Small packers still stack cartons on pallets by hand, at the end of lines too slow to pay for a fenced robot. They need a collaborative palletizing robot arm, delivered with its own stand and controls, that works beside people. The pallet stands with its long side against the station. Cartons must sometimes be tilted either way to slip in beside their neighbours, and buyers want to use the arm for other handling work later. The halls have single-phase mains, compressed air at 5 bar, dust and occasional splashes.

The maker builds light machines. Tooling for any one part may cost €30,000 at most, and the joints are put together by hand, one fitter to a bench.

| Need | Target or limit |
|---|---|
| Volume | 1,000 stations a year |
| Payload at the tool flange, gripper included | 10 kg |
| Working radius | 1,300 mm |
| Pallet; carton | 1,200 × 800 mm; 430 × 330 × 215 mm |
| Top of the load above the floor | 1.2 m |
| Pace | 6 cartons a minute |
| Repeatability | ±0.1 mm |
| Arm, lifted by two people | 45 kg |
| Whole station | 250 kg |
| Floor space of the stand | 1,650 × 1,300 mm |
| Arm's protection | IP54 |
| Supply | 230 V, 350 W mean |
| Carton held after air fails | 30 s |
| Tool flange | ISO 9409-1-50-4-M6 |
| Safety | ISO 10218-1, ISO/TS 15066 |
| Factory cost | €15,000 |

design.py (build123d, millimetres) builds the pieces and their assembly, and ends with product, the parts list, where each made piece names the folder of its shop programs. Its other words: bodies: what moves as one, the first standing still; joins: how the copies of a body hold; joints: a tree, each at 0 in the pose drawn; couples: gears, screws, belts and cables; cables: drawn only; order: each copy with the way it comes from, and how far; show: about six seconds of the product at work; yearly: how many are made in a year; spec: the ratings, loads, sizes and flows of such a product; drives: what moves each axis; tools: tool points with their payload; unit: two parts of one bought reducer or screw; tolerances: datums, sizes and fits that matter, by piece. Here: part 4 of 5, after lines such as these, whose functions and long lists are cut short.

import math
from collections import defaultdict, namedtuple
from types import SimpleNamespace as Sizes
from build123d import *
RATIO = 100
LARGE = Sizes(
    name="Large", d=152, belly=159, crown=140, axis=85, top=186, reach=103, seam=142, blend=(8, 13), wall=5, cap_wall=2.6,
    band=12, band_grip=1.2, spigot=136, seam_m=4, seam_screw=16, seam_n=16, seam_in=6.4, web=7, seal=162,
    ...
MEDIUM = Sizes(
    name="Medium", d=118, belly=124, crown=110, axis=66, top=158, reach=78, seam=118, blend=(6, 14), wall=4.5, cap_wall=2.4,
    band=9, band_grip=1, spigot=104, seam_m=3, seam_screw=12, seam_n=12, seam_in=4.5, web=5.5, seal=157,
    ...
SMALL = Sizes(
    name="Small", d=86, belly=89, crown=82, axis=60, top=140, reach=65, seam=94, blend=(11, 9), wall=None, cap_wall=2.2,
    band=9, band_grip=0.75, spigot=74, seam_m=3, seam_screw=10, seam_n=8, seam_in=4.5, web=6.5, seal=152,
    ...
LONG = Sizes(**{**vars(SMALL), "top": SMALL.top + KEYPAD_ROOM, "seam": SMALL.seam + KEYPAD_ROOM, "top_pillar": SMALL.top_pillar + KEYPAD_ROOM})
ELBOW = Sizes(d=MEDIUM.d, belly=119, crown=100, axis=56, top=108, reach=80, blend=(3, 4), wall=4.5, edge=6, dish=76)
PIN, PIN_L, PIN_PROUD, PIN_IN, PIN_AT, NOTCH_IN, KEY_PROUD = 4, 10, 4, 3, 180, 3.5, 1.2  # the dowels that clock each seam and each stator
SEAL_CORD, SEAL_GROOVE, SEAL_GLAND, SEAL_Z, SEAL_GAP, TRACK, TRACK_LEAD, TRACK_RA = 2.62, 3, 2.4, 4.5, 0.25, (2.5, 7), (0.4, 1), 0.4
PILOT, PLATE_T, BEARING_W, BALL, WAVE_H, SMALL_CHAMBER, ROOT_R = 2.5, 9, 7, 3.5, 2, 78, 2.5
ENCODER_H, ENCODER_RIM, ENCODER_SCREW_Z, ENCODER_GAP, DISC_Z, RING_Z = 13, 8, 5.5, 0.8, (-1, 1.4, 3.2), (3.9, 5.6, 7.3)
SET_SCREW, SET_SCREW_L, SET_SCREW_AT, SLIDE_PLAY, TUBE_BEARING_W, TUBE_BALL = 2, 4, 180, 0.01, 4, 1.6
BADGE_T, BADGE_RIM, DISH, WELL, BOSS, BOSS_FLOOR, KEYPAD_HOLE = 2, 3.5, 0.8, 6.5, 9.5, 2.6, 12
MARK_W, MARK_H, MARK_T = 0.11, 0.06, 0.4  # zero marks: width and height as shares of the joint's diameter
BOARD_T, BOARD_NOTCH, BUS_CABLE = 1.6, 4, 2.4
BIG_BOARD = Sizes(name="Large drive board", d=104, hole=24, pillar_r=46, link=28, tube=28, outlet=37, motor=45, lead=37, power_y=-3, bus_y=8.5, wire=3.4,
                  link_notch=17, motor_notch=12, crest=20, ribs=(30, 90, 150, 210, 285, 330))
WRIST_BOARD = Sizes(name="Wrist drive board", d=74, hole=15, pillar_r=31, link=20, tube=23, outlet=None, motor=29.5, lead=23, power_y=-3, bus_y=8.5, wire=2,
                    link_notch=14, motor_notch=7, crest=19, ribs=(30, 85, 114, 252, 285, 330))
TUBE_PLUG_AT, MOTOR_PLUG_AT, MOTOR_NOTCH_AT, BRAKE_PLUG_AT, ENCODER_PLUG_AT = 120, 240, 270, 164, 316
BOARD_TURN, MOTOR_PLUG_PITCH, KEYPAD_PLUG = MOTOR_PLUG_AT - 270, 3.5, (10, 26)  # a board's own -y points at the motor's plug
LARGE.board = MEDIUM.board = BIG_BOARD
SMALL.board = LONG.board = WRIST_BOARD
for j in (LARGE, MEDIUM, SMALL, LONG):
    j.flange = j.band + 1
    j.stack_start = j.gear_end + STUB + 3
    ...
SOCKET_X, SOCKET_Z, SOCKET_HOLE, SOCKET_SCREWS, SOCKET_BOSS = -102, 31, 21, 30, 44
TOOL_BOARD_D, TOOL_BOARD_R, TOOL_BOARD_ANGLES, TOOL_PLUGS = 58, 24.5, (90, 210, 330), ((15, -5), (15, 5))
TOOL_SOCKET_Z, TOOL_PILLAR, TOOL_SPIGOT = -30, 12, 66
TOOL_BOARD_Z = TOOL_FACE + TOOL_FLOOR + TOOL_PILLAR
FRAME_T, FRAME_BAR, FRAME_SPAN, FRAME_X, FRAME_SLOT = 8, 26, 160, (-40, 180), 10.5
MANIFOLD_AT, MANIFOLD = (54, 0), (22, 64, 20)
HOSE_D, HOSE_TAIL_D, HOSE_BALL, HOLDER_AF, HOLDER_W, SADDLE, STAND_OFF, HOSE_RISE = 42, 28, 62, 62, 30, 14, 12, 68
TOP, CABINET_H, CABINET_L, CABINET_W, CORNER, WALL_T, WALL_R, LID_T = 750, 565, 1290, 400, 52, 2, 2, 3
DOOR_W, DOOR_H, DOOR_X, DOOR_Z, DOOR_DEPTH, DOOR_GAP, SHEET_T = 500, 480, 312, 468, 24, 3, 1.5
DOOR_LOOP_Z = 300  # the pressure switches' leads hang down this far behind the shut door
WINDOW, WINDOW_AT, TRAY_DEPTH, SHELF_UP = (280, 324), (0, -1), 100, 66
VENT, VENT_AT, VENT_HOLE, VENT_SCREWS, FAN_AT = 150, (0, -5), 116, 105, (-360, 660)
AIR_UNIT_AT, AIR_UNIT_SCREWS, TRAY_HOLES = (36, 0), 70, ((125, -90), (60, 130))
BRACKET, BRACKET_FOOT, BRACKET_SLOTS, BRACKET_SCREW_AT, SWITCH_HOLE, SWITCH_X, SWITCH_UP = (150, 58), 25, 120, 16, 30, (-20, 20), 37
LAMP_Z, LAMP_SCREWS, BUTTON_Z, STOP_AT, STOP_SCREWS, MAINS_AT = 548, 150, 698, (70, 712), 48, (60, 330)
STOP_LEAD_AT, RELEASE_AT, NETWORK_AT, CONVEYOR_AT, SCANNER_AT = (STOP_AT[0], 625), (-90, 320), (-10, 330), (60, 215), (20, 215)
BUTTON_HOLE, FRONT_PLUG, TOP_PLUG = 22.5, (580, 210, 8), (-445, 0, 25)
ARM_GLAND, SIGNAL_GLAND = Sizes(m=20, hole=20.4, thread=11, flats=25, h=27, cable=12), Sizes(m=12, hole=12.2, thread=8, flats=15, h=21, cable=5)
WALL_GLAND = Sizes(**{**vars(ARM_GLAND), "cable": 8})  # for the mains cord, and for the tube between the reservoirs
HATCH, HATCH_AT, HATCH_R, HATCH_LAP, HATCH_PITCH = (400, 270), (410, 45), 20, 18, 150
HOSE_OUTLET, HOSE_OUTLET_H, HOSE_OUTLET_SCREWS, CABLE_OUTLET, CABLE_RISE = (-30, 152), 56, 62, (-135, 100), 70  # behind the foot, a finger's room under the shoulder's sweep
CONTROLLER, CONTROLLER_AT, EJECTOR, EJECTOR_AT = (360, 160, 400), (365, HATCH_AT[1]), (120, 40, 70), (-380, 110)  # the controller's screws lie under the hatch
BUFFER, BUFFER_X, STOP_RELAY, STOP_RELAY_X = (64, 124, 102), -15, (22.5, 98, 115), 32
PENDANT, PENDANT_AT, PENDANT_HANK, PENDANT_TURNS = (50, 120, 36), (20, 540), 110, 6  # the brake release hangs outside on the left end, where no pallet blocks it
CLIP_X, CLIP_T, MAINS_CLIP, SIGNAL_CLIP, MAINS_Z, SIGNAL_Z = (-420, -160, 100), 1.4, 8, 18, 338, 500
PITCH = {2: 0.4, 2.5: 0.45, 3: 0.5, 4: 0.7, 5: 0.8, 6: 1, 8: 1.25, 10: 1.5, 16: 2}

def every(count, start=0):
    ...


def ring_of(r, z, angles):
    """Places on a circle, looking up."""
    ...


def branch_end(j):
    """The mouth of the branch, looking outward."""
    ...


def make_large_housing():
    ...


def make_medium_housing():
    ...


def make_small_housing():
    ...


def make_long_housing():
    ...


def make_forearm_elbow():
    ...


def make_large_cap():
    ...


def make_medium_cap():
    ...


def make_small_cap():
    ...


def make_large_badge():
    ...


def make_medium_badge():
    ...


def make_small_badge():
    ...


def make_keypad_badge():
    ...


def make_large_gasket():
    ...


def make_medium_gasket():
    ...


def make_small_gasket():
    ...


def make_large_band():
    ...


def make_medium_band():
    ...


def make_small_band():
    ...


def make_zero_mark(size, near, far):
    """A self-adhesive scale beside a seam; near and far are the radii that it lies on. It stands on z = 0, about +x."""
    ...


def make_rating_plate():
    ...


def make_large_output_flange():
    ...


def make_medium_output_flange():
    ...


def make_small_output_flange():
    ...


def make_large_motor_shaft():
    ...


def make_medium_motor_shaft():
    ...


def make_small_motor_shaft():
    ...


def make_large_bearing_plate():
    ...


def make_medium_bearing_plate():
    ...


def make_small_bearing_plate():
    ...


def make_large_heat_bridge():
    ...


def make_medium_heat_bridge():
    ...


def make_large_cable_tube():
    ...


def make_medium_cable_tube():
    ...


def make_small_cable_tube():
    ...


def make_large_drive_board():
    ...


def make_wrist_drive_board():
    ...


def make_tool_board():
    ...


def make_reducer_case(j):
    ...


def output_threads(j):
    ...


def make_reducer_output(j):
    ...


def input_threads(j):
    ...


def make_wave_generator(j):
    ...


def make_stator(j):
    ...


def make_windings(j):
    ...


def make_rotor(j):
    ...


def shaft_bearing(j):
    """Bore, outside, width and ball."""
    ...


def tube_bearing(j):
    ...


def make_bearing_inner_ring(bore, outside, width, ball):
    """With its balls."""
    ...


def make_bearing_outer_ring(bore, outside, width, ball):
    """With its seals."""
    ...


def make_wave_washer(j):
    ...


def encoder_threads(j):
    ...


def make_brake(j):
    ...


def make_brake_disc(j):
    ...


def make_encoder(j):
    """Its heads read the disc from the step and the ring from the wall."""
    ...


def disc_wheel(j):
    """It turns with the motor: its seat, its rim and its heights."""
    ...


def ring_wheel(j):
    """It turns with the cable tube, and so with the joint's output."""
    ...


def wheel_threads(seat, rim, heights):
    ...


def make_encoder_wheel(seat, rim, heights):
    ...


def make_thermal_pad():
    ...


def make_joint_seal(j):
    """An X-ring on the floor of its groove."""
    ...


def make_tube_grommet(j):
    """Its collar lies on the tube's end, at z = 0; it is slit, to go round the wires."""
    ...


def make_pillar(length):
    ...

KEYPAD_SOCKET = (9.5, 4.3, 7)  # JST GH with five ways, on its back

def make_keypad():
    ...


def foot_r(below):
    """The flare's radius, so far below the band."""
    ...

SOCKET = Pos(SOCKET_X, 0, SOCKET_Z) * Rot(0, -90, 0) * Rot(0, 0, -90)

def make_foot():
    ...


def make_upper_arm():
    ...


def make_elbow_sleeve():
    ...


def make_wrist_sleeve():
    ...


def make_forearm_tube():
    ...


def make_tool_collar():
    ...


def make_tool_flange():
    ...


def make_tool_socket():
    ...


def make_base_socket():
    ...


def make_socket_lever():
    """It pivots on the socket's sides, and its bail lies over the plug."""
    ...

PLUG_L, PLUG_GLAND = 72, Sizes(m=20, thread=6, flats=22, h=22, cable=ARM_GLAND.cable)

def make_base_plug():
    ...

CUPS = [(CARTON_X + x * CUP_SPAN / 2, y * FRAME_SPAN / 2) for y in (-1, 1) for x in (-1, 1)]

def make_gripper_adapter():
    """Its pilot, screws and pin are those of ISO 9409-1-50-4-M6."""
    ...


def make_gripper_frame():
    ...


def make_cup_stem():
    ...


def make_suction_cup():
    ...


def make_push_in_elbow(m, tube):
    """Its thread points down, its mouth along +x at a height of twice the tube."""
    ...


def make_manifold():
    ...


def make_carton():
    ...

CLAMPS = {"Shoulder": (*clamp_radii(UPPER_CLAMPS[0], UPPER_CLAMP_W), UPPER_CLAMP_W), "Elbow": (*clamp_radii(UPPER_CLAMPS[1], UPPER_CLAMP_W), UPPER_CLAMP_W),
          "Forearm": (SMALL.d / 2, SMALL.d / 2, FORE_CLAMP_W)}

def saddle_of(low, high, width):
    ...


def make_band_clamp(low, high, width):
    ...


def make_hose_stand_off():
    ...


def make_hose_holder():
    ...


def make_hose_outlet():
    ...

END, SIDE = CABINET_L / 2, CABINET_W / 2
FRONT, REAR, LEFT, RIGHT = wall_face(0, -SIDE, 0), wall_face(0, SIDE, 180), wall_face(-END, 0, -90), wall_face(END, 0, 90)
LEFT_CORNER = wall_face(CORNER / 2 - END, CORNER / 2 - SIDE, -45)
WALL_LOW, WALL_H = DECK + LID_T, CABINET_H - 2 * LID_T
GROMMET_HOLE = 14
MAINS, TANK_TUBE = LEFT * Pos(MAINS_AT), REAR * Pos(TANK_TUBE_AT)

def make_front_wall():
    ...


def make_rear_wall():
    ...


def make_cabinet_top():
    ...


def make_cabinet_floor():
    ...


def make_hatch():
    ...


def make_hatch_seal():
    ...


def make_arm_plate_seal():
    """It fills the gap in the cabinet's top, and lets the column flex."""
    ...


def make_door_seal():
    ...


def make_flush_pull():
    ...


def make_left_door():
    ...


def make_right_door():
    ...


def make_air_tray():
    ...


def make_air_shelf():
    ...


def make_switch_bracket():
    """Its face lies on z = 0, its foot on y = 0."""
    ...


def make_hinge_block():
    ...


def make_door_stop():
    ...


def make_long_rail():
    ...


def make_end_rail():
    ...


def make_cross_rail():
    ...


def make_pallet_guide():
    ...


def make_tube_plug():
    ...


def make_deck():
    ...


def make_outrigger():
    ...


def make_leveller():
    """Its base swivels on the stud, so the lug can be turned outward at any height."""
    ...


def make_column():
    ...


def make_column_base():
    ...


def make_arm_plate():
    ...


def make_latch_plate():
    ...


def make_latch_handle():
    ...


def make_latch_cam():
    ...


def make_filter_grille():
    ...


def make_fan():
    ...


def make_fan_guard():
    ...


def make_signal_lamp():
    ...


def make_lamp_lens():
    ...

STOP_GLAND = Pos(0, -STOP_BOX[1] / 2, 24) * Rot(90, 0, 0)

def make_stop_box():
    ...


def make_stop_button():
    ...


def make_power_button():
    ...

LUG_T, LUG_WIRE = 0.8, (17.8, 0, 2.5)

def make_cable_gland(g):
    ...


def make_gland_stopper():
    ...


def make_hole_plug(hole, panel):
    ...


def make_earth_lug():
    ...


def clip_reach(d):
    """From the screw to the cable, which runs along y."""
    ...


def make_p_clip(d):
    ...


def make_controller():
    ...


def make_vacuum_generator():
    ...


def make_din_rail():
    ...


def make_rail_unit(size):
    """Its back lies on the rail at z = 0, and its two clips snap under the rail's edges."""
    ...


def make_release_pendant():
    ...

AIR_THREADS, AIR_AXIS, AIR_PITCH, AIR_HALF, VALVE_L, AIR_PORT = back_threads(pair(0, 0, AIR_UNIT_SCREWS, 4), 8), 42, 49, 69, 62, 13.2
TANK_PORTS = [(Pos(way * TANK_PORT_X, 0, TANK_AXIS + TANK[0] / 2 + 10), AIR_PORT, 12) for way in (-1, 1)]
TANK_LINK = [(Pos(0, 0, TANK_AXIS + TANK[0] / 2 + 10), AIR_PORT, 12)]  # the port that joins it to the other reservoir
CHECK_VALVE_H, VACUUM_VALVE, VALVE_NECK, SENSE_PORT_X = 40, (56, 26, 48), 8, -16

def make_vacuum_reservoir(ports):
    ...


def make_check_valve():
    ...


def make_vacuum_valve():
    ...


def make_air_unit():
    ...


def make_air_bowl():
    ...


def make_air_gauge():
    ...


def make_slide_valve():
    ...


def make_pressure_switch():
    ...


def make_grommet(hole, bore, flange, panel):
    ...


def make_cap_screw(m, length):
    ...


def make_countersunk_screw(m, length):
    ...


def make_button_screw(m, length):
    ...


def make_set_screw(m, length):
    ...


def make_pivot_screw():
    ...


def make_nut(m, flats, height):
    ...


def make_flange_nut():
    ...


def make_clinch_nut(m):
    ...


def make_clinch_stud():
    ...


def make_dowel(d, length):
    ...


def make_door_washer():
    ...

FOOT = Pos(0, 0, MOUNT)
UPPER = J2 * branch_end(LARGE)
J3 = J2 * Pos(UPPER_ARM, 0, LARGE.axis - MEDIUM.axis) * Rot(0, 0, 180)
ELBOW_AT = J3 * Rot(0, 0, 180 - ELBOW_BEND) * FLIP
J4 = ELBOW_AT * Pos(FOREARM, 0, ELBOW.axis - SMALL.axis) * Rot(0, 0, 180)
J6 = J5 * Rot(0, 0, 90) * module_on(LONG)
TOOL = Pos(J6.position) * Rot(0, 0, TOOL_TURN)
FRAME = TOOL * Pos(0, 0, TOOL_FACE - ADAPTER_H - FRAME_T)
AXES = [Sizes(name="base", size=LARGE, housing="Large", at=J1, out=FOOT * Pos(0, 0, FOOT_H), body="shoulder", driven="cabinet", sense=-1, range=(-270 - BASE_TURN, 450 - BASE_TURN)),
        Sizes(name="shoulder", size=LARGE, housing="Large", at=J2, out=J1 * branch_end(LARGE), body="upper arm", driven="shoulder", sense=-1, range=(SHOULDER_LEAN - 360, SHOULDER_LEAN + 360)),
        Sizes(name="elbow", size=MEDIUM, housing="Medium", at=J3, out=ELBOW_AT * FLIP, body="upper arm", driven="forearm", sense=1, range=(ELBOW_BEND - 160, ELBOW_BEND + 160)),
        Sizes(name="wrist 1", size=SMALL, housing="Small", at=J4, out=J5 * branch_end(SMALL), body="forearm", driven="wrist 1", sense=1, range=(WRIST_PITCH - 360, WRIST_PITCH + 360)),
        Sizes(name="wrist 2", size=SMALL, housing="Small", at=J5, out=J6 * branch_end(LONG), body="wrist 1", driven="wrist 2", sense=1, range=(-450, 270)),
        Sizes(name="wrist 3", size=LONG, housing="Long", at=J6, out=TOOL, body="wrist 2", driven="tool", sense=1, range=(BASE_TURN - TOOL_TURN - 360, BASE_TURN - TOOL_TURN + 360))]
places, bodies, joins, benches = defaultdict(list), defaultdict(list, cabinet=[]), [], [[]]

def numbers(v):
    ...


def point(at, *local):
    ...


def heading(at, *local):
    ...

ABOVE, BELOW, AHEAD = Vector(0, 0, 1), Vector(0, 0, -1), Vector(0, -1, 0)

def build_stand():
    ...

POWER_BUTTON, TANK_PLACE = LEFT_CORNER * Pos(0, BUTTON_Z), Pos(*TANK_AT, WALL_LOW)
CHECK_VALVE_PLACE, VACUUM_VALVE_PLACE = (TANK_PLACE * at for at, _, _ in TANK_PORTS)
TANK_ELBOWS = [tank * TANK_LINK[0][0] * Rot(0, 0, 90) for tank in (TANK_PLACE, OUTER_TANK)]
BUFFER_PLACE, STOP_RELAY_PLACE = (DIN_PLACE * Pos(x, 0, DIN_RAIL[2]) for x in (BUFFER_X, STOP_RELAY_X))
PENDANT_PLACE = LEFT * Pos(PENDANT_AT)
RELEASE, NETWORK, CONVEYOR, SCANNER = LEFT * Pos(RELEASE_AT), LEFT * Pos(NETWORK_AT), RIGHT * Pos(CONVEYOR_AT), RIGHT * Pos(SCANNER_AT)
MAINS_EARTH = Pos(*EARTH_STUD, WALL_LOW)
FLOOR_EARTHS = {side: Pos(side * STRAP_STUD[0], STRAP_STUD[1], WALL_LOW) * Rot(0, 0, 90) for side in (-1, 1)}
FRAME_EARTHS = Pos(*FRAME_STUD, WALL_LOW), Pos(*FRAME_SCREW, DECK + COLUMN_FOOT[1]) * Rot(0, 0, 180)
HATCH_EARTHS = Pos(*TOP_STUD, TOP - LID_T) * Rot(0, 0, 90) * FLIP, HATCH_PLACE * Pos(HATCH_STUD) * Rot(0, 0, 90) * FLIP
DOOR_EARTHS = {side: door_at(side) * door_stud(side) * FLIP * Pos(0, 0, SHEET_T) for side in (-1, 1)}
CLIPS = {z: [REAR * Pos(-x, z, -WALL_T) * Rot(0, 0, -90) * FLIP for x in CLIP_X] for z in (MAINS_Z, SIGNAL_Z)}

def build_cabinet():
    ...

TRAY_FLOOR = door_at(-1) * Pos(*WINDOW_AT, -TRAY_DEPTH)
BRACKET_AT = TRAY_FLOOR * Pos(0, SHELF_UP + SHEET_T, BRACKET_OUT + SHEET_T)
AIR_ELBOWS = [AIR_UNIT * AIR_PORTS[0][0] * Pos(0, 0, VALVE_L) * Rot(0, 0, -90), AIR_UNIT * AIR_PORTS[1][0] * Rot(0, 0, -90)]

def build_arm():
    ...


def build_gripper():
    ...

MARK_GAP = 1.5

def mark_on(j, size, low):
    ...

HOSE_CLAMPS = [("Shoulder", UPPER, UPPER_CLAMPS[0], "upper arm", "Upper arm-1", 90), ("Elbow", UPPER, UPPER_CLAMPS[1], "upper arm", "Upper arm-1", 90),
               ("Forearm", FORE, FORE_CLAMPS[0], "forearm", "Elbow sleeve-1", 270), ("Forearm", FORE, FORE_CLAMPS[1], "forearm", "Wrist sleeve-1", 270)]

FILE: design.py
HOLDERS = [(body, point(link * Pos(0, 0, along) * Rot(0, 0, turn) * saddle_of(*CLAMPS[name]), 0, 0, HOSE_RISE - SADDLE), heading(link)) for name, link, along, body, _, turn in HOSE_CLAMPS]
HOSE_BALLS = [("upper arm", HOLDERS[1][1] + Vector(66, 8, 132), Vector(0.62, 0.12, 0.78).normalized()), ("wrist 2", point(J6, 0, 0, LONG.axis) + Vector(88, 112, -16), Vector(0.88, 0, -0.47).normalized())]
CUP_ELBOWS = [FRAME * Pos(x, y, 16) * Rot(0, 0, -math.copysign(90, y) * (x > MANIFOLD_AT[0])) for x, y in CUPS]
MANIFOLD_PLACE = FRAME * Pos(*MANIFOLD_AT, FRAME_T)

build_stand()
build_cabinet()
build_arm()
build_gripper()


# ================================================================ cables
def cable(d, finish, corners, radius=None):
    """A cable along straights between corners, each (body, point), rounded to four and a half diameters where there is room."""
    points = [p for _, p in corners]
    ways = [(b - a).normalized() for a, b in zip(points, points[1:])]
    lengths = [(b - a).length for a, b in zip(points, points[1:])]
    needs = [0, *(math.tan(math.radians(a.get_angle(b)) / 2) for a, b in zip(ways, ways[1:])), 0]
    through = [(corners[0][0], points[0], ways[0])]
    for k in range(1, len(points) - 1):
        r = min(radius or 4.5 * d, *((lengths[i] - 0.6) / max(needs[i] + needs[i + 1], 1e-6) for i in (k - 1, k)))
        for way, side in ((ways[k - 1], -1), (ways[k], 1)) if needs[k] > 0.02 else ((ways[k], 0),):
            through.append((corners[k][0], points[k] + way * (side * r * needs[k]), way))
    through.append((corners[-1][0], points[-1], ways[-1]))
    return {"d": d, "finish": finish, "through": [[body, numbers(p), numbers(way)] for body, p, way in through]}


def on(body, at, *points):
    return [(body, point(at, *p)) for p in points]


WIRES = ("red", "black", "green", "#6a3aa0")  # drive rail, 0 V and earth share a plug; the bus cable has its own
TOOL_WIRE, TOOL_LEAD, KEYPAD_LEAD, ENCODER_PAIR = 1.3, 1.5, 1.8, 1.5


def wire_places(board, k):
    """Across its plug, and across the bundle."""
    return board.bus_y if k == 3 else board.power_y + (k - 1) * MOTOR_PLUG_PITCH, (k - 1.5) * (max(board.wire, BUS_CABLE) + 0.1)


def over_board(j):
    """The board's upper face, the height at which leads cross over it, and the radius of its notches."""
    return j.board_z + BOARD_T, j.board_z + BOARD_T + j.board.crest, (j.board.d - BOARD_NOTCH) / 2


def tube_run(a, k, across, outlet=False):
    """From the board, over and down the joint's tube; outlet: from the fused socket, in the wrists' thinner wire."""
    j, (top, crest, _) = a.size, over_board(a.size)
    r, plug_y, y = j.board.outlet if outlet else j.board.tube, wire_places(j.board, k)[0], wire_places(j.board, k)[1]
    return on(a.body, a.at * Rot(0, 0, TUBE_PLUG_AT), (r, plug_y, top), (r, plug_y, crest), (0, y, crest), (0, y, j.encoder_top - 12)) + on(a.driven, a.out, (0, across, 12))


def branch_run(a, k, bundle):
    """From the board, down through its notch and past the bearing plate, to the middle of the branch."""
    j, (top, crest, rim), plug_y, y = a.size, over_board(a.size), wire_places(a.size.board, k)[0], wire_places(bundle, k)[1]
    out = j.sleeve_d / 2 + (5 if j.wall is None else 8)
    return on(a.body, a.at, (j.board.link, plug_y, top), (j.board.link, plug_y, crest), (rim, y, crest), (rim, y, j.plate_top + 5 + out - rim), (out, y, j.plate_top + 3), (out, y, j.axis))


def harness():
    base, shoulder, elbow, *wrists = AXES
    for k, colour in enumerate(WIRES):
        big, small = (wire_places(b, k)[1] for b in (BIG_BOARD, WRIST_BOARD))
        wire = lambda d, corners: cable(BUS_CABLE if k == 3 else d, colour + " rubber", corners)
        yield wire(BIG_BOARD.wire, tube_run(base, k, big) + on("cabinet", FOOT, (0, big, SOCKET_Z), (SOCKET_X, big, SOCKET_Z)))
        yield wire(BIG_BOARD.wire, tube_run(shoulder, k, big) + branch_run(base, k, BIG_BOARD)[::-1])
        yield wire(BIG_BOARD.wire, branch_run(shoulder, k, BIG_BOARD) + on("upper arm", UPPER, (0, big, 20)) + on("upper arm", J3 * branch_end(MEDIUM), (0, big, 20)) + branch_run(elbow, k, BIG_BOARD)[::-1])
        yield wire(WRIST_BOARD.wire, tube_run(elbow, k, -small, outlet=k < 3) + on("forearm", ELBOW_AT, (0, small, ELBOW.axis), (ELBOW.reach, small, ELBOW.axis))
                   + on("forearm", J4 * branch_end(SMALL), (0, small, 20)) + branch_run(wrists[0], k, WRIST_BOARD)[::-1])
        for a, b in zip(wrists, wrists[1:]):
            yield wire(WRIST_BOARD.wire, tube_run(a, k, small) + branch_run(b, k, WRIST_BOARD)[::-1])
        if k:  # the drive rail ends at the last motor
            yield wire(TOOL_WIRE, tube_run(wrists[2], k, small) + on("tool", TOOL, (0, (-4, -2, 2)[k - 1], TOOL_BOARD_Z + BOARD_T)))
    for a in AXES:
        j, board, leads = a.size, a.size.board, lambda angle, *points, y=0: on(a.body, a.at * Rot(0, 0, angle), *((r, y, z) for r, z in points))
        top, crest, rim = over_board(j)
        for k in (-1, 0, 1):
            y, arch = k * (j.lead_d + 0.2), crest - (k + 1) * (j.lead_d + 0.2)
            round_bridge = leads(MOTOR_PLUG_AT + 10, (rim - 1, j.plate_top + j.pillar / 2 - k * j.lead_d / 2), y=y) if j.bridge else []
            yield cable(j.lead_d, "orange rubber", leads(MOTOR_PLUG_AT, (j.lead_r, j.stack_end + j.overhang), (j.lead_r, j.plate_top + 4), y=y) + round_bridge
                        + leads(MOTOR_NOTCH_AT, (rim, j.board_z - 5), (rim, arch), y=-y) + leads(MOTOR_PLUG_AT, (board.motor, arch), (board.motor, top), y=k * MOTOR_PLUG_PITCH))
        to_socket = lambda r, z: ((r, z), (rim, z), (rim, crest - 5), (board.lead, crest - 5), (board.lead, top))
        for y in (-0.625, 0.625):
            yield cable(1.1, "blue rubber", leads(BRAKE_PLUG_AT, *to_socket(j.brake / 2, j.brake_top - 5), y=y))
        for y in (-0.8, 0.8):  # one twisted pair for the supply and one for the data
            yield cable(ENCODER_PAIR, "grey rubber", leads(ENCODER_PLUG_AT, *to_socket(j.encoder / 2, j.brake_top + 2), y=y))
    slack = [tuple(p.position) for p in ring_of(20, LONG.top - 16, range(150, 400, 60))]
    yield cable(KEYPAD_LEAD, "grey rubber", on("wrist 2", J6 * Rot(0, 0, BOARD_TURN), (0, 0, LONG.top - DISH - KEYPAD_SOCKET[2]), (0, 0, LONG.top - 16), *slack,
                                               (*KEYPAD_PLUG, LONG.top - 16), (*KEYPAD_PLUG, LONG.board_z + BOARD_T)))
    inner, rim, top = SMALL.d / 2 - 10.5, (TOOL_BOARD_D - BOARD_NOTCH) / 2, TOOL_BOARD_Z + BOARD_T
    for (x, y), side in zip(TOOL_PLUGS, (-0.8, 0.8)):  # each of the socket's two plugs passes its threaded hole
        yield cable(TOOL_LEAD, "grey rubber", on("tool", TOOL, (inner, side, TOOL_SOCKET_Z), (rim, side, TOOL_SOCKET_Z), (rim, side, top + 11), (x, y, top + 11), (x, y, top)))


def hose_way():
    """Of the corrugated conduit, from its outlet to the wrist."""
    x, y = HOSE_OUTLET
    straight = lambda holder: [(holder[0], holder[1] + holder[2] * s, holder[2]) for s in (-HOLDER_W, HOLDER_W)]
    collar = lambda b: [(b[0], b[1] + b[2] * s, b[2]) for s in (-22, 22)]
    crest = (HOSE_BALLS[0][1] + HOLDERS[2][1]) / 2 + Vector(-14, 0, 72)
    through = [("cabinet", Vector(x - 36, y, TOP + HOSE_OUTLET_H), Vector(-1, 0, 0)), ("cabinet", Vector(-215, y - 4, TOP + HOSE_OUTLET_H - 4), Vector(-1, -0.1, -0.15)),
               ("cabinet", Vector(-376, -15, TOP + 26), Vector(0, -1, 0)), ("cabinet", Vector(-252, -180, TOP + 108), Vector(0.62, -0.15, 0.77)),
               *straight(HOLDERS[0]), *straight(HOLDERS[1]), *collar(HOSE_BALLS[0]), ("upper arm", crest, Vector(0.93, 0.34, -0.1)), *straight(HOLDERS[2]), *straight(HOLDERS[3]), *collar(HOSE_BALLS[1])]
    return [[body, numbers(p), numbers(way.normalized())] for body, p, way in through]


def hose_tail():
    """Of the thinner conduit that leaves the last ball."""
    body, ball, _ = HOSE_BALLS[1]
    return [hose_way()[-1], [body, numbers(ball + Vector(72, 88, -10)), numbers(Vector(0, 1, 0.1).normalized())]]


def hose():
    yield {"d": HOSE_D, "finish": "black plastic", "through": hose_way()}
    yield {"d": HOSE_TAIL_D, "finish": "black plastic", "through": hose_tail()}
    for body, at, way in HOSE_BALLS:
        for a in map(math.radians, (14, 26, 36, 44)):
            yield cable(round(HOSE_BALL * math.cos(a)), "black plastic", [(body, at + way * (side * HOSE_BALL / 2 * math.sin(a))) for side in (-1, 1)])


def inside(*points):
    return on("cabinet", Pos(), *points)


def to_controller(z, d, seat=None):
    """Along the rear wall through the clips at that height: in the middle of the bundle, or in one of the six seats round it."""
    up, out, _ = Vector() if seat is None else ring_of(d / 2 - 2.6, 0, every(6, 15))[seat].position
    (left, y, level), right, port = point(CLIPS[z][0], *clip_reach(d)) + Vector(0, -out, up), CLIP_X[-1], CONTROLLER_AT[1] + 55 + 2 * out
    return inside((left - 70, y, level), (right + 30, y, level), (right + 48, port, level), (CONTROLLER_AT[0] - CONTROLLER[0] / 2, port, level))


def air_lines():
    (ex, ey), top, (ox, oy), (ax, ay), (sx, sy) = EJECTOR_AT, WALL_LOW + EJECTOR[2], HOSE_OUTLET, *TRAY_HOLES
    supply, out = ((TRAY_FLOOR.inverse() * elbow).position.X for elbow in AIR_ELBOWS)
    yield cable(8, "black plastic", on("left door", AIR_ELBOWS[0], (20, 0, 16)) + on("left door", TRAY_FLOOR, (supply - 16, -70, AIR_AXIS), (supply - 24, -130, TRAY_DEPTH + 40))
                + inside((-700, -300, 205), (-1000, -330, 4), (-1200, -330, 4)), 120)
    # What leaves the door hangs in a loop that lets it open
    yield cable(8, "black plastic", on("left door", AIR_ELBOWS[1], (20, 0, 16)) + on("left door", TRAY_FLOOR, (out + 16, ay, AIR_AXIS), (ax, ay, -55), (-235, ay, -65))
                + inside((-560, 10, 215), (-560, 110, 215), (-560, 110, 400), (ex - 40, ey, 400), (ex - 40, ey, top)))
    (cx, cy, check), (vx, vy, valve) = point(CHECK_VALVE_PLACE, 0, 0, CHECK_VALVE_H), point(VACUUM_VALVE_PLACE, 0, 0, VALVE_NECK + VACUUM_VALVE[2])
    yield cable(8, "white plastic", inside((ex + 40, ey, top), (ex + 40, ey, check + 50), (cx, cy, check + 50), (cx, cy, check - 15)))
    # From one reservoir to the other, through the rear wall
    yield cable(8, "white plastic", on("cabinet", TANK_ELBOWS[0], (20, 0, 16), (60, 0, 16)) + on("cabinet", TANK_TUBE, (0, 0, -50), (0, 0, TANK_LINK[0][0].position.Z + 16))
                + on("cabinet", TANK_ELBOWS[1], (20, 0, 16)))
    inlet = point(MANIFOLD_PLACE, 0, 0, MANIFOLD[2] + 6)
    rise = cable(8, "white plastic", inside((vx, vy, valve - 15), (vx, vy, 560), (vx, oy, 560), (ox, oy, 560), (ox, oy, TOP + HOSE_OUTLET_H), (ox - 30, oy, TOP + HOSE_OUTLET_H)))
    # Behind the wrist the tube hangs in a loop, which lets the gripper turn 200 degrees either way
    _, end, way = hose_tail()[-1]
    loop = on("wrist 2", Pos(J6.position), (40, 255, -10), (-35, 85, -20), (55, 65, 30))
    fall = cable(8, "white plastic", [("wrist 2", Vector(end)), ("wrist 2", Vector(end) + Vector(way) * 45), *loop, ("tool", inlet + ABOVE * 85), ("tool", inlet)])
    yield {**rise, "through": rise["through"][:-1] + hose_way() + hose_tail()[1:] + fall["through"][1:]}
    for (x, y), elbow in zip(CUPS, CUP_ELBOWS):
        side, port = math.copysign(1, y), MANIFOLD_AT[0] + math.copysign(5, x - MANIFOLD_AT[0])
        bend = [(port, y, 24)] if x < MANIFOLD_AT[0] else [(x, y - side * 28, 24), (port, side * 50, FRAME_T + 12)]
        yield cable(4, "white plastic", on("tool", elbow, (10, 0, 8)) + on("tool", FRAME, *bend, *([(port, side * 44, FRAME_T + 12)] * (len(bend) == 1)), (port, side * 28, FRAME_T + 12)))
    for x, side, (px, py, pz) in zip(SWITCH_X, (1, -1), ((ex, ey, top), (vx + SENSE_PORT_X, vy, valve - 9))):  # one switch watches the supply and the other the cups; each has a tube and a lead
        def sense(offset, dx):
            y = sy + 2 * side
            return on("left door", BRACKET_AT, (x + offset, SWITCH_UP + 6 * side, -22), (x + offset, SWITCH_UP + 6 * side, -31)) + on("left door", TRAY_FLOOR, (sx + dx, y, 14), (sx + dx, y, -40 - 2 * dx), (-170, y, -60 - 2 * dx))
        yield cable(3, "white plastic", sense(-4, -2) + inside((-560, 60, 580 + 3 * side), (px, py, 520), (px, py, pz)))
        yield cable(3, "grey rubber", sense(4, 2) + inside((-540 + 3 * side, 10, DOOR_LOOP_Z), (-540 + 3 * side, 90, DOOR_LOOP_Z)) + to_controller(SIGNAL_Z, SIGNAL_CLIP, 2 + (side < 0)))


def lug_wire(body, stud, straight=25):
    x, y, z = LUG_WIRE
    return on(body, stud, (x, y, z), (x + straight, y, z))


def release_lead():
    """It reaches all round the arm, and is hung in a hank over its pendant."""
    d, hank = 5, PENDANT_PLACE * Pos(0, PENDANT[1] / 2 + 3 - PENDANT_HANK)
    turns = [hank * Rot(0, 0, 180 + 90 * k) * Pos(PENDANT_HANK, 0, d / 2 + 0.5 + (d + 0.4) * (PENDANT_TURNS - k / 4)) for k in range(1, 4 * PENDANT_TURNS + 1)]
    start = PENDANT_PLACE * Pos(0, -PENDANT[1] / 2, PENDANT[2] / 2)
    indoors = cable(d, "black rubber", on("cabinet", RELEASE, (0, 0, SIGNAL_GLAND.h), (0, 0, -45)) + inside((-600, -RELEASE_AT[0], 490)) + to_controller(SIGNAL_Z, SIGNAL_CLIP, 5))
    through = [(start.position, BELOW), (point(start, -35, -60, 10), heading(start, -0.6, -0.8, 0)), *((at.position, heading(at, 0, 1, 0)) for at in turns),
               (point(RELEASE, 0, 115, d / 2 + 0.5), BELOW), (point(RELEASE, 0, 28, SIGNAL_GLAND.h + 28), BELOW)]
    return {**indoors, "through": [["cabinet", numbers(p), numbers(way)] for p, way in through] + indoors["through"]}


def cabinet_wiring():
    face, (x, y) = CONTROLLER_AT[0] - CONTROLLER[0] / 2, CABLE_OUTLET
    plug = on("cabinet", FOOT * SOCKET, (0, 0, PLUG_L), (0, 0, 145))
    yield cable(ARM_GLAND.cable, "black rubber", plug + inside((plug[1][1].X, y, TOP + CABLE_RISE), (x, y, TOP + CABLE_RISE), (x, y, 560), (face, y, 560)), 42)
    yield cable(8, "black rubber", inside((-1200, -60, 4), (-780, -60, 4)) + on("cabinet", MAINS, (0, 0, 70), (0, 0, -80)) + to_controller(MAINS_Z, MAINS_CLIP))
    yield cable(3, "green rubber", on("cabinet", MAINS, (0, -6, -12), (0, -6, -98)) + lug_wire("cabinet", MAINS_EARTH, 45)[::-1])  # the cord's earth core
    for side, name in ((-1, "left door"), (1, "right door")):
        yield cable(3, "green rubber", lug_wire(name, DOOR_EARTHS[side], 60) + inside((side * 515, -120, DOOR_Z - 50)) + lug_wire("cabinet", FLOOR_EARTHS[side], 45)[::-1])
    yield cable(3, "green rubber", lug_wire("cabinet", FRAME_EARTHS[0]) + lug_wire("cabinet", FRAME_EARTHS[1])[::-1])
    top_end, hatch_end = (lug_wire("cabinet", at) + inside((at.position.X, HATCH_AT[1] + 40, TOP - 100)) for at in HATCH_EARTHS)  # long enough to lay the hatch aside
    yield cable(3, "green rubber", top_end + hatch_end[::-1])
    signal = lambda finish, corners, seat: cable(SIGNAL_GLAND.cable, finish, corners + to_controller(SIGNAL_Z, SIGNAL_CLIP, seat))
    first_clip, (_, clip_y, clip_z) = to_controller(SIGNAL_Z, SIGNAL_CLIP)[:1], point(CLIPS[SIGNAL_Z][0], *clip_reach(SIGNAL_CLIP))
    (rx, ry, rz), relay_top = point(STOP_RELAY_PLACE, 0, 0, 70), STOP_RELAY[1] / 2
    yield cable(SIGNAL_GLAND.cable, "black rubber", on("cabinet", LEFT * Pos(STOP_AT) * STOP_GLAND, (0, 0, 0)) + on("cabinet", LEFT * Pos(STOP_LEAD_AT), (0, 0, STOP_GLAND.position.Z), (0, 0, -60))
                + first_clip + inside((CLIP_X[0] + 60, clip_y, clip_z), (rx, ry, clip_z + 20), (rx, ry, rz + relay_top)))
    for at, size, level in ((STOP_RELAY_PLACE, STOP_RELAY, 300), (BUFFER_PLACE, BUFFER, 280)):
        ux, uy, uz = point(at, 0, -size[1] / 2, 75)
        yield cable(6, "grey rubber", inside((ux, uy, uz), (ux, uy, level), (face, uy, level)))
    valve = point(VACUUM_VALVE_PLACE, VACUUM_VALVE[0] / 2, 0, VALVE_NECK + VACUUM_VALVE[2] / 2)
    yield cable(5, "grey rubber", inside(tuple(valve), (-150, valve.Y, valve.Z), (-110, 90, valve.Z), (face, 90, valve.Z)))
    yield release_lead()
    yield signal("grey rubber", on("cabinet", POWER_BUTTON, (0, 0, -34), (0, 0, -70)) + inside((-575, 70, 630)), 0)
    yield signal("grey rubber", on("cabinet", LEFT_CORNER * Pos(0, LAMP_Z), (0, 0, 0), (0, 0, -45)) + inside((-570, -10, 520)), 1)
    yield signal("black rubber", inside((-1200, 0, 2.5), (-760, 0, 2.5)) + on("cabinet", NETWORK, (0, 0, 50), (0, 0, -50)), 4)
    yield cable(SIGNAL_GLAND.cable, "black rubber", inside((face + CONTROLLER[0], *CONVEYOR_AT), (END + 70, *CONVEYOR_AT), (END + 140, CONVEYOR_AT[0], 2.5), (1100, CONVEYOR_AT[0], 2.5)), 60)
    yield cable(4, "grey rubber", inside((-FAN_AT[0], SIDE - 20, FAN_AT[1] - 60), (-FAN_AT[0], SIDE - 20, 540), (-FAN_AT[0], CONTROLLER_AT[1] + CONTROLLER[1] / 2, 540)))
    yield cable(5, "grey rubber", inside((EJECTOR_AT[0] + EJECTOR[0] / 2, EJECTOR_AT[1], 240), (face, EJECTOR_AT[1], 240)))


def copies(name, piece):
    return [piece.moved(at) for at in places[name]]


if __name__ == "__main__":
    assembly = Compound(children=[
        *copies("Long rail", make_long_rail()),  # Long rail
        *copies("End rail", make_end_rail()),  # End rail
        *copies("Cross rail", make_cross_rail()),  # Cross rail
        *copies("Pallet guide", make_pallet_guide()),  # Pallet guide
        *copies("Deck", make_deck()),  # Deck
        *copies("Outrigger", make_outrigger()),  # Outrigger
        *copies("Tube plug", make_tube_plug()),  # Tube plug
        *copies("Leveller", make_leveller()),  # Leveller
        *copies("Nut M16", make_nut(16, 24, 14.8)),  # Nut M16
        *copies("Column base", make_column_base()),  # Column base
        *copies("Column", make_column()),  # Column
        *copies("Arm plate", make_arm_plate()),  # Arm plate
        *copies("Cap screw M8x25", make_cap_screw(8, 25)),  # Cap screw M8x25
        *copies("Cabinet floor", make_cabinet_floor()),  # Cabinet floor
        *copies("Clinch stud", make_clinch_stud()),  # Clinch stud
        *copies("Front wall", make_front_wall()),  # Front wall
        *copies("Clinch nut M3", make_clinch_nut(3)),  # Clinch nut M3
        *copies("Hinge block", make_hinge_block()),  # Hinge block
        *copies("Door stop", make_door_stop()),  # Door stop
        *copies("Rear wall", make_rear_wall()),  # Rear wall
        *copies("Cabinet top", make_cabinet_top()),  # Cabinet top
        *copies("Clinch nut M4", make_clinch_nut(4)),  # Clinch nut M4
        *copies("Mains clip", make_p_clip(MAINS_CLIP)),  # Mains clip
        *copies("Flange nut", make_flange_nut()),  # Flange nut
        *copies("Signal clip", make_p_clip(SIGNAL_CLIP)),  # Signal clip
        *copies("DIN rail", make_din_rail()),  # DIN rail
        *copies("Earth lug", make_earth_lug()),  # Earth lug
        *copies("Filter grille", make_filter_grille()),  # Filter grille
        *copies("Fan", make_fan()),  # Fan
        *copies("Fan guard", make_fan_guard()),  # Fan guard
        *copies("Cap screw M4x45", make_cap_screw(4, 45)),  # Cap screw M4x45
        *copies("Signal lamp", make_signal_lamp()),  # Signal lamp
        *copies("Green lens", make_lamp_lens()),  # Green lens
        *copies("Amber lens", make_lamp_lens()),  # Amber lens
        *copies("Red lens", make_lamp_lens()),  # Red lens
        *copies("Stop box", make_stop_box()),  # Stop box
        *copies("Emergency stop button", make_stop_button()),  # Emergency stop button
        *copies("Button screw M4x10", make_button_screw(4, 10)),  # Button screw M4x10
        *copies("Wall grommet", make_grommet(GROMMET_HOLE, SIGNAL_GLAND.cable, 18, WALL_T)),  # Wall grommet
        *copies("Power button", make_power_button()),  # Power button
        *copies("Button nut", make_nut(22, 26, 5)),  # Button nut
        *copies("Signal gland", make_cable_gland(SIGNAL_GLAND)),  # Signal gland
        *copies("Signal gland nut", make_nut(12, 18, 5)),  # Signal gland nut
        *copies("Gland stopper", make_gland_stopper()),  # Gland stopper
        *copies("Front hole plug", make_hole_plug(FRONT_PLUG[2], WALL_T)),  # Front hole plug
        *copies("Top hole plug", make_hole_plug(TOP_PLUG[2], LID_T)),  # Top hole plug
        *copies("Wall gland", make_cable_gland(WALL_GLAND)),  # Wall gland
        *copies("Cable gland", make_cable_gland(ARM_GLAND)),  # Cable gland
        *copies("Gland nut", make_nut(20, 26, 6)),  # Gland nut
        *copies("Door seal", make_door_seal()),  # Door seal
        *copies("Arm plate seal", make_arm_plate_seal()),  # Arm plate seal
        *copies("Cap screw M5x10", make_cap_screw(5, 10)),  # Cap screw M5x10
        *copies("Cap screw M6x12", make_cap_screw(6, 12)),  # Cap screw M6x12
        *copies("Controller", make_controller()),  # Controller
        *copies("Vacuum generator", make_vacuum_generator()),  # Vacuum generator
        *copies("Vacuum reservoir", make_vacuum_reservoir(TANK_PORTS + TANK_LINK)),  # Vacuum reservoir
        *copies("Outer reservoir", make_vacuum_reservoir(TANK_LINK)),  # Outer reservoir
        *copies("Check valve", make_check_valve()),  # Check valve
        *copies("Vacuum valve", make_vacuum_valve()),  # Vacuum valve
        *copies("Cap screw M6x16", make_cap_screw(6, 16)),  # Cap screw M6x16
        *copies("Buffer module", make_rail_unit(BUFFER)),  # Buffer module
        *copies("Stop relay", make_rail_unit(STOP_RELAY)),  # Stop relay
        *copies("Release pendant", make_release_pendant()),  # Release pendant
        *copies("Hose outlet", make_hose_outlet()),  # Hose outlet
        *copies("Left door", make_left_door()),  # Left door
        *copies("Air tray", make_air_tray()),  # Air tray
        *copies("Air shelf", make_air_shelf()),  # Air shelf
        *copies("Switch bracket", make_switch_bracket()),  # Switch bracket
        *copies("Air unit", make_air_unit()),  # Air unit
        *copies("Filter bowl", make_air_bowl()),  # Filter bowl
        *copies("Oiler bowl", make_air_bowl()),  # Oiler bowl
        *copies("Air gauge", make_air_gauge()),  # Air gauge
        *copies("Slide valve", make_slide_valve()),  # Slide valve
        *copies("Air elbow", make_push_in_elbow(AIR_PORT, 8)),  # Air elbow
        *copies("Button screw M4x8", make_button_screw(4, 8)),  # Button screw M4x8
        *copies("Pressure switch", make_pressure_switch()),  # Pressure switch
        *copies("Tray grommet", make_grommet(GROMMET_HOLE, 10, 18, SHEET_T)),  # Tray grommet
        *copies("Latch plate", make_latch_plate()),  # Latch plate
        *copies("Latch handle", make_latch_handle()),  # Latch handle
        *copies("Button screw M4x6", make_button_screw(4, 6)),  # Button screw M4x6
        *copies("Door washer", make_door_washer()),  # Door washer
        *copies("Pivot screw, thread lock", make_pivot_screw()),  # Pivot screw, thread lock
        *copies("Latch cam", make_latch_cam()),  # Latch cam
        *copies("Right door", make_right_door()),  # Right door
        *copies("Hatch seal", make_hatch_seal()),  # Hatch seal
        *copies("Hatch", make_hatch()),  # Hatch
        *copies("Flush pull", make_flush_pull()),  # Flush pull
        *copies("Button screw M3x6", make_button_screw(3, 6)),  # Button screw M3x6
        *copies("Dowel 6x16", make_dowel(6, 16)),  # Dowel 6x16
        *copies("Foot", make_foot()),  # Foot
        *copies("Cap screw M8x30", make_cap_screw(8, 30)),  # Cap screw M8x30
        *copies("Base socket", make_base_socket()),  # Base socket
        *copies("Socket lever", make_socket_lever()),  # Socket lever
        *copies("Cap screw M3x10, thread lock", make_cap_screw(3, 10)),  # Cap screw M3x10, thread lock
        *copies("Base plug", make_base_plug()),  # Base plug
        *copies("Plug gland", make_cable_gland(PLUG_GLAND)),  # Plug gland
        *copies("Large housing", make_large_housing()),  # Large housing
        *copies("Dowel 4x10", make_dowel(PIN, PIN_L)),  # Dowel 4x10
        *copies("Large stator", make_stator(LARGE)),  # Large stator
        *copies("Large windings", make_windings(LARGE)),  # Large windings
        *copies("Large reducer case", make_reducer_case(LARGE)),  # Large reducer case
        *copies("Large reducer output", make_reducer_output(LARGE)),  # Large reducer output
        *copies("Large wave generator", make_wave_generator(LARGE)),  # Large wave generator
        *copies("Large motor shaft", make_large_motor_shaft()),  # Large motor shaft
        *copies("Countersunk screw M3x8, thread lock", make_countersunk_screw(3, 8)),  # Countersunk screw M3x8, thread lock
        *copies("Large rotor", make_rotor(LARGE)),  # Large rotor
        *copies("Cap screw M5x20, thread lock", make_cap_screw(5, 20)),  # Cap screw M5x20, thread lock
        *copies("Large bearing inner ring", make_bearing_inner_ring(*shaft_bearing(LARGE))),  # Large bearing inner ring
        *copies("Large bearing outer ring", make_bearing_outer_ring(*shaft_bearing(LARGE))),  # Large bearing outer ring
        *copies("Large wave washer", make_wave_washer(LARGE)),  # Large wave washer
        *copies("Large bearing plate", make_large_bearing_plate()),  # Large bearing plate
        *copies("Cap screw M4x16, thread lock", make_cap_screw(4, 16)),  # Cap screw M4x16, thread lock
        *copies("Large brake", make_brake(LARGE)),  # Large brake
        *copies("Large brake disc", make_brake_disc(LARGE)),  # Large brake disc
        *copies("Cap screw M3x20, thread lock", make_cap_screw(3, 20)),  # Cap screw M3x20, thread lock
        *copies("Large encoder", make_encoder(LARGE)),  # Large encoder
        *copies("Large encoder disc", make_encoder_wheel(*disc_wheel(LARGE))),  # Large encoder disc
        *copies("Large encoder ring", make_encoder_wheel(*ring_wheel(LARGE))),  # Large encoder ring
        *copies("Large tube bearing inner ring", make_bearing_inner_ring(*tube_bearing(LARGE))),  # Large tube bearing inner ring
        *copies("Large tube bearing outer ring", make_bearing_outer_ring(*tube_bearing(LARGE))),  # Large tube bearing outer ring

        *copies("Large heat bridge", make_large_heat_bridge()),  # Large heat bridge
        *copies("Thermal pad", make_thermal_pad()),  # Thermal pad
        *copies("Set screw M2x4, thread lock", make_set_screw(SET_SCREW, SET_SCREW_L)),  # Set screw M2x4, thread lock
        *copies("Cap screw M2.5x10, thread lock", make_cap_screw(2.5, 10)),  # Cap screw M2.5x10, thread lock
        *copies("Large output flange", make_large_output_flange()),  # Large output flange
        *copies("Large joint seal", make_joint_seal(LARGE)),  # Large joint seal
        *copies("Large cable tube", make_large_cable_tube()),  # Large cable tube
        *copies("Cap screw M5x16, thread lock", make_cap_screw(5, 16)),  # Cap screw M5x16, thread lock
        *copies("Large tube grommet", make_tube_grommet(LARGE)),  # Large tube grommet
        *copies("Pillar M3x40", make_pillar(40)),  # Pillar M3x40
        *copies("Large drive board", make_large_drive_board()),  # Large drive board
        *copies("Pillar M3x10", make_pillar(10)),  # Pillar M3x10
        *copies("Countersunk screw M4x16, thread lock", make_countersunk_screw(4, 16)),  # Countersunk screw M4x16, thread lock
        *copies("Large band", make_large_band()),  # Large band
        *copies("Upper arm", make_upper_arm()),  # Upper arm
        *copies("Medium housing", make_medium_housing()),  # Medium housing
        *copies("Medium stator", make_stator(MEDIUM)),  # Medium stator
        *copies("Medium windings", make_windings(MEDIUM)),  # Medium windings
        *copies("Medium reducer case", make_reducer_case(MEDIUM)),  # Medium reducer case
        *copies("Medium reducer output", make_reducer_output(MEDIUM)),  # Medium reducer output
        *copies("Medium wave generator", make_wave_generator(MEDIUM)),  # Medium wave generator
        *copies("Medium motor shaft", make_medium_motor_shaft()),  # Medium motor shaft
        *copies("Medium rotor", make_rotor(MEDIUM)),  # Medium rotor
        *copies("Medium bearing inner ring", make_bearing_inner_ring(*shaft_bearing(MEDIUM))),  # Medium bearing inner ring
        *copies("Medium bearing outer ring", make_bearing_outer_ring(*shaft_bearing(MEDIUM))),  # Medium bearing outer ring
        *copies("Medium wave washer", make_wave_washer(MEDIUM)),  # Medium wave washer
        *copies("Medium bearing plate", make_medium_bearing_plate()),  # Medium bearing plate
        *copies("Cap screw M3x16, thread lock", make_cap_screw(3, 16)),  # Cap screw M3x16, thread lock
        *copies("Medium brake", make_brake(MEDIUM)),  # Medium brake
        *copies("Medium brake disc", make_brake_disc(MEDIUM)),  # Medium brake disc
        *copies("Medium encoder", make_encoder(MEDIUM)),  # Medium encoder
        *copies("Medium encoder disc", make_encoder_wheel(*disc_wheel(MEDIUM))),  # Medium encoder disc
        *copies("Medium encoder ring", make_encoder_wheel(*ring_wheel(MEDIUM))),  # Medium encoder ring
        *copies("Medium tube bearing inner ring", make_bearing_inner_ring(*tube_bearing(MEDIUM))),  # Medium tube bearing inner ring
        *copies("Medium tube bearing outer ring", make_bearing_outer_ring(*tube_bearing(MEDIUM))),  # Medium tube bearing outer ring
        *copies("Medium heat bridge", make_medium_heat_bridge()),  # Medium heat bridge
        *copies("Medium output flange", make_medium_output_flange()),  # Medium output flange
        *copies("Medium joint seal", make_joint_seal(MEDIUM)),  # Medium joint seal
        *copies("Medium cable tube", make_medium_cable_tube()),  # Medium cable tube
        *copies("Cap screw M4x12, thread lock", make_cap_screw(4, 12)),  # Cap screw M4x12, thread lock
        *copies("Medium tube grommet", make_tube_grommet(MEDIUM)),  # Medium tube grommet
        *copies("Pillar M3x30", make_pillar(30)),  # Pillar M3x30
        *copies("Countersunk screw M3x12, thread lock", make_countersunk_screw(3, 12)),  # Countersunk screw M3x12, thread lock
        *copies("Medium band", make_medium_band()),  # Medium band
        *copies("Forearm elbow", make_forearm_elbow()),  # Forearm elbow
        *copies("Elbow sleeve", make_elbow_sleeve()),  # Elbow sleeve
        *copies("Forearm tube", make_forearm_tube()),  # Forearm tube
        *copies("Wrist sleeve", make_wrist_sleeve()),  # Wrist sleeve
        *copies("Countersunk screw M3x10, thread lock", make_countersunk_screw(3, 10)),  # Countersunk screw M3x10, thread lock
        *copies("Small band", make_small_band()),  # Small band
        *copies("Small housing", make_small_housing()),  # Small housing
        *copies("Small stator", make_stator(SMALL)),  # Small stator
        *copies("Small windings", make_windings(SMALL)),  # Small windings
        *copies("Small reducer case", make_reducer_case(SMALL)),  # Small reducer case
        *copies("Small reducer output", make_reducer_output(SMALL)),  # Small reducer output
        *copies("Small wave generator", make_wave_generator(SMALL)),  # Small wave generator
        *copies("Small motor shaft", make_small_motor_shaft()),  # Small motor shaft
        *copies("Small rotor", make_rotor(SMALL)),  # Small rotor
        *copies("Cap screw M3x12, thread lock", make_cap_screw(3, 12)),  # Cap screw M3x12, thread lock
        *copies("Small bearing inner ring", make_bearing_inner_ring(*shaft_bearing(SMALL))),  # Small bearing inner ring
        *copies("Small bearing outer ring", make_bearing_outer_ring(*shaft_bearing(SMALL))),  # Small bearing outer ring
        *copies("Small wave washer", make_wave_washer(SMALL)),  # Small wave washer
        *copies("Small bearing plate", make_small_bearing_plate()),  # Small bearing plate
        *copies("Small brake", make_brake(SMALL)),  # Small brake
        *copies("Small brake disc", make_brake_disc(SMALL)),  # Small brake disc
        *copies("Cap screw M2.5x16, thread lock", make_cap_screw(2.5, 16)),  # Cap screw M2.5x16, thread lock
        *copies("Small encoder", make_encoder(SMALL)),  # Small encoder
        *copies("Small encoder disc", make_encoder_wheel(*disc_wheel(SMALL))),  # Small encoder disc
        *copies("Small encoder ring", make_encoder_wheel(*ring_wheel(SMALL))),  # Small encoder ring
        *copies("Small tube bearing inner ring", make_bearing_inner_ring(*tube_bearing(SMALL))),  # Small tube bearing inner ring
        *copies("Small tube bearing outer ring", make_bearing_outer_ring(*tube_bearing(SMALL))),  # Small tube bearing outer ring
        *copies("Small output flange", make_small_output_flange()),  # Small output flange
        *copies("Small joint seal", make_joint_seal(SMALL)),  # Small joint seal
        *copies("Small cable tube", make_small_cable_tube()),  # Small cable tube
        *copies("Small tube grommet", make_tube_grommet(SMALL)),  # Small tube grommet
        *copies("Pillar M3x32", make_pillar(32)),  # Pillar M3x32
        *copies("Wrist drive board", make_wrist_drive_board()),  # Wrist drive board
        *copies("Pillar M3x8", make_pillar(8)),  # Pillar M3x8
        *copies("Pillar M3x28", make_pillar(28)),  # Pillar M3x28
        *copies("Long housing", make_long_housing()),  # Long housing
        *copies("Tool collar", make_tool_collar()),  # Tool collar
        *copies("Tool flange", make_tool_flange()),  # Tool flange
        *copies("Tool socket", make_tool_socket()),  # Tool socket
        *copies("Pillar M3x12", make_pillar(12)),  # Pillar M3x12
        *copies("Tool board", make_tool_board()),  # Tool board
        *copies("Large gasket", make_large_gasket()),  # Large gasket
        *copies("Large cap", make_large_cap()),  # Large cap
        *copies("Cap screw M3x8", make_cap_screw(3, 8)),  # Cap screw M3x8
        *copies("Large badge", make_large_badge()),  # Large badge
        *copies("Large zero mark", make_zero_mark(*mark_on(LARGE, LARGE, MARK_GAP))),  # Large zero mark
        *copies("Foot zero mark", make_zero_mark(LARGE, *(foot_r(MARK_GAP + z) for z in (0, MARK_H * LARGE.d)))),  # Foot zero mark
        *copies("Large branch mark", make_zero_mark(LARGE, LARGE.d / 2 + 0.02, LARGE.d / 2 + 0.1)),  # Large branch mark
        *copies("Medium gasket", make_medium_gasket()),  # Medium gasket
        *copies("Medium cap", make_medium_cap()),  # Medium cap
        *copies("Medium badge", make_medium_badge()),  # Medium badge
        *copies("Medium zero mark", make_zero_mark(*mark_on(MEDIUM, MEDIUM, MARK_GAP))),  # Medium zero mark
        *copies("Elbow zero mark", make_zero_mark(*mark_on(ELBOW, MEDIUM, MEDIUM.band + MARK_GAP))),  # Elbow zero mark
        *copies("Small gasket", make_small_gasket()),  # Small gasket
        *copies("Small cap", make_small_cap()),  # Small cap
        *copies("Small badge", make_small_badge()),  # Small badge
        *copies("Small zero mark", make_zero_mark(*mark_on(SMALL, SMALL, MARK_GAP))),  # Small zero mark
        *copies("Small branch mark", make_zero_mark(SMALL, SMALL.d / 2 + 0.01, SMALL.d / 2 + 0.04)),  # Small branch mark
        *copies("Keypad badge", make_keypad_badge()),  # Keypad badge
        *copies("Long zero mark", make_zero_mark(*mark_on(LONG, SMALL, MARK_GAP))),  # Long zero mark
        *copies("Keypad", make_keypad()),  # Keypad
        *copies("Rating plate", make_rating_plate()),  # Rating plate
        *copies("Shoulder band clamp", make_band_clamp(*CLAMPS["Shoulder"])),  # Shoulder band clamp
        *copies("Hose stand-off", make_hose_stand_off()),  # Hose stand-off
        *copies("Hose holder", make_hose_holder()),  # Hose holder
        *copies("Cap screw M6x30", make_cap_screw(6, 30)),  # Cap screw M6x30
        *copies("Elbow band clamp", make_band_clamp(*CLAMPS["Elbow"])),  # Elbow band clamp
        *copies("Forearm band clamp", make_band_clamp(*CLAMPS["Forearm"])),  # Forearm band clamp
        *copies("Dowel 6x12", make_dowel(6, 12)),  # Dowel 6x12
        *copies("Gripper adapter", make_gripper_adapter()),  # Gripper adapter
        *copies("Cap screw M6x20, thread lock", make_cap_screw(6, 20)),  # Cap screw M6x20, thread lock
        *copies("Gripper frame", make_gripper_frame()),  # Gripper frame
        *copies("Cup stem", make_cup_stem()),  # Cup stem
        *copies("Suction cup", make_suction_cup()),  # Suction cup
        *copies("Nut M10x1", make_nut(10, 16, 5)),  # Nut M10x1
        *copies("Cup elbow", make_push_in_elbow(5, 4)),  # Cup elbow
        *copies("Vacuum manifold", make_manifold()),  # Vacuum manifold
        *copies("Cap screw M4x25", make_cap_screw(4, 25)),  # Cap screw M4x25
        *copies("Carton", make_carton()),  # Carton
    ])

# ================================================================ the product
CAST, BAR, TUBE, SHEET, STEEL = "aluminium A356", "aluminium 6061-T6", "aluminium 6063-T6", "steel DC01", "mild steel S235"
GREY, WHITE, CABINET_GREY, DARK = "#b9bcc6 paint", "#eceaec paint", "#9a9cab paint", "#1c2028 paint"
pieces = {}


def made(material, finish, *names, **more):
    pieces.update({name: {"folder": name.lower().replace(" ", "_").replace("-", "_"), "material": material, "finish": finish, **more} for name in names})


def bought(name, what, material=None, finish=None, grams=None, threads=(), males=(), pitch=None, **more):
    """threads and males are (place, diameter, length), down the z of their place."""
    fine = {22: 1, 20: 1.5, 12: 1.5, 10: 1, AIR_PORT: 1.337}
    listed = [{"male": male, "d": m, "pitch": pitch or fine.get(m) or PITCH[m], "from": numbers(at.position), "to": numbers(point(at, 0, 0, -length))}
              for male, table in ((False, threads), (True, males)) for at, m, length in table]
    pieces[name] = {key: v for key, v in dict(bought=what, material=material, finish=finish, grams=grams, threads=listed, **more).items() if v}


# The foundry solution treats and ages the castings to T6 before they are machined
made(CAST, GREY, "Foot", "Large housing", "Upper arm", "Medium housing")
made(CAST, WHITE, "Forearm elbow", "Small housing", "Long housing")
made(BAR, WHITE, "Elbow sleeve", "Wrist sleeve")
made(TUBE, WHITE, "Forearm tube")
made(BAR, "anodised aluminium", "Tool collar", "Tool flange", "Hose stand-off")
made(BAR, "black anodised", "Gripper adapter", "Gripper frame")
made(BAR, "aluminium", "Large heat bridge", "Medium heat bridge")
made("ABS", "#f4f3f5 plastic", "Large cap", "Medium cap", "Large badge", "Medium badge")
made("ABS", "#a9abb3 plastic", "Small cap", "Small badge", "Keypad badge")
made("FR4", "green", "Large drive board", "Wrist drive board", "Tool board")
made(SHEET, CABINET_GREY, "Front wall", "Rear wall", "Cabinet top", "Cabinet floor", "Hatch", "Left door", "Right door", "Air tray", "Air shelf", "Switch bracket")
made(STEEL, CABINET_GREY, "Hinge block", "Door stop")
made(STEEL, DARK, "Long rail", "End rail", "Cross rail", "Pallet guide", "Deck", "Outrigger")
made(STEEL, "zinc steel", "Column", "Column base", "Arm plate")

for j in (LARGE, MEDIUM, SMALL):
    n, g = j.name, j.grams
    made(BAR, "hard anodised aluminium", n + " output flange")
    made(BAR, "anodised aluminium", n + " bearing plate")
    made(TUBE, "aluminium", n + " cable tube")
    made("steel C45", "blackened steel", n + " motor shaft")
    made("foam", "#b4b6bd rubber", n + " gasket")  # closed-cell EPDM
    made("silicone", "#1536a0 rubber", n + " band")
    gear = f"strain wave reducer, high-torque hollow unit {j.gear}, {RATIO} to 1, {j.rated} N m, with crossed roller bearing, bore {j.gear_bore}"
    bought(n + " reducer case", gear, "alloy steel", "grey steel", g["case"])
    bought(n + " reducer output", gear, "bearing steel", "bright steel", g["output"], output_threads(j))
    bought(n + " wave generator", gear, "alloy steel", "bright steel", g["input"], input_threads(j))
    motor = f"frameless torque motor {j.stator} x {j.stack}, bore {j.rotor_bore}, {j.motor_nm} N m, 48 V, wound for {j.speed * RATIO // 6} rpm"
    bought(n + " stator", motor, "laminated silicon steel", "steel", g["stator"])
    bought(n + " windings", motor, "copper, potted", "copper", g["windings"])
    bought(n + " rotor", motor, "steel ring with neodymium magnets", "nickel", g["rotor"])
    bearing = f"thin section ball bearing {j.journal} x {j.bearing} x {BEARING_W}, sealed"
    bought(n + " bearing inner ring", bearing, "bearing steel", "ground steel", g["bearing"] * 0.4)
    bought(n + " bearing outer ring", bearing, "bearing steel", "ground steel", g["bearing"] * 0.6)
    bought(n + " wave washer", f"wave spring washer for a {j.bearing} mm bearing, {j.wave_t} thick, free height 3.7, 60 N at {WAVE_H}", "spring steel", "bright steel", 0.065 * j.wave_t * j.bearing, flexible=True)
    brake = f"spring-applied hollow brake {j.brake_nm} N m, 24 V, {j.brake} x {j.brake_h}"
    bought(n + " brake", brake, "steel", "zinc steel", g["brake"], encoder_threads(j))
    bought(n + " brake disc", brake, "friction lining on steel", "brown plastic", g["disc"])
    encoder = f"hollow dual absolute encoder {j.encoder} x {ENCODER_H}, 17 bit multi-turn on the motor and 19 bit on the output, two heads a track, set-screw hubs, 5 V, RS-485"
    bought(n + " encoder", encoder, "aluminium", "black plastic", g["encoder"])
    bought(n + " encoder disc", encoder, "aluminium", "aluminium", g["encoder"] * 0.16, wheel_threads(*disc_wheel(j)))
    bought(n + " encoder ring", encoder, "aluminium", "aluminium", g["encoder"] * 0.13, wheel_threads(*ring_wheel(j)))
    bearing = f"thin section ball bearing {j.tube_bearing_no}, {j.tube_seat} x {j.tube_bearing} x {TUBE_BEARING_W}, sealed"
    bought(n + " tube bearing inner ring", bearing, "bearing steel", "ground steel", g["tube_bearing"] * 0.45)
    bought(n + " tube bearing outer ring", bearing, "bearing steel", "ground steel", g["tube_bearing"] * 0.55)
    bought(n + " joint seal", f"X-ring AS568-{j.seal}, cord {SEAL_CORD}, NBR 70, for rotary use", "rubber NBR", "black rubber", 0.022 * j.mouth)
    bought(n + " tube grommet", f"rubber cable bush for a {j.tube} mm tube", "rubber NBR", "black rubber", 2)
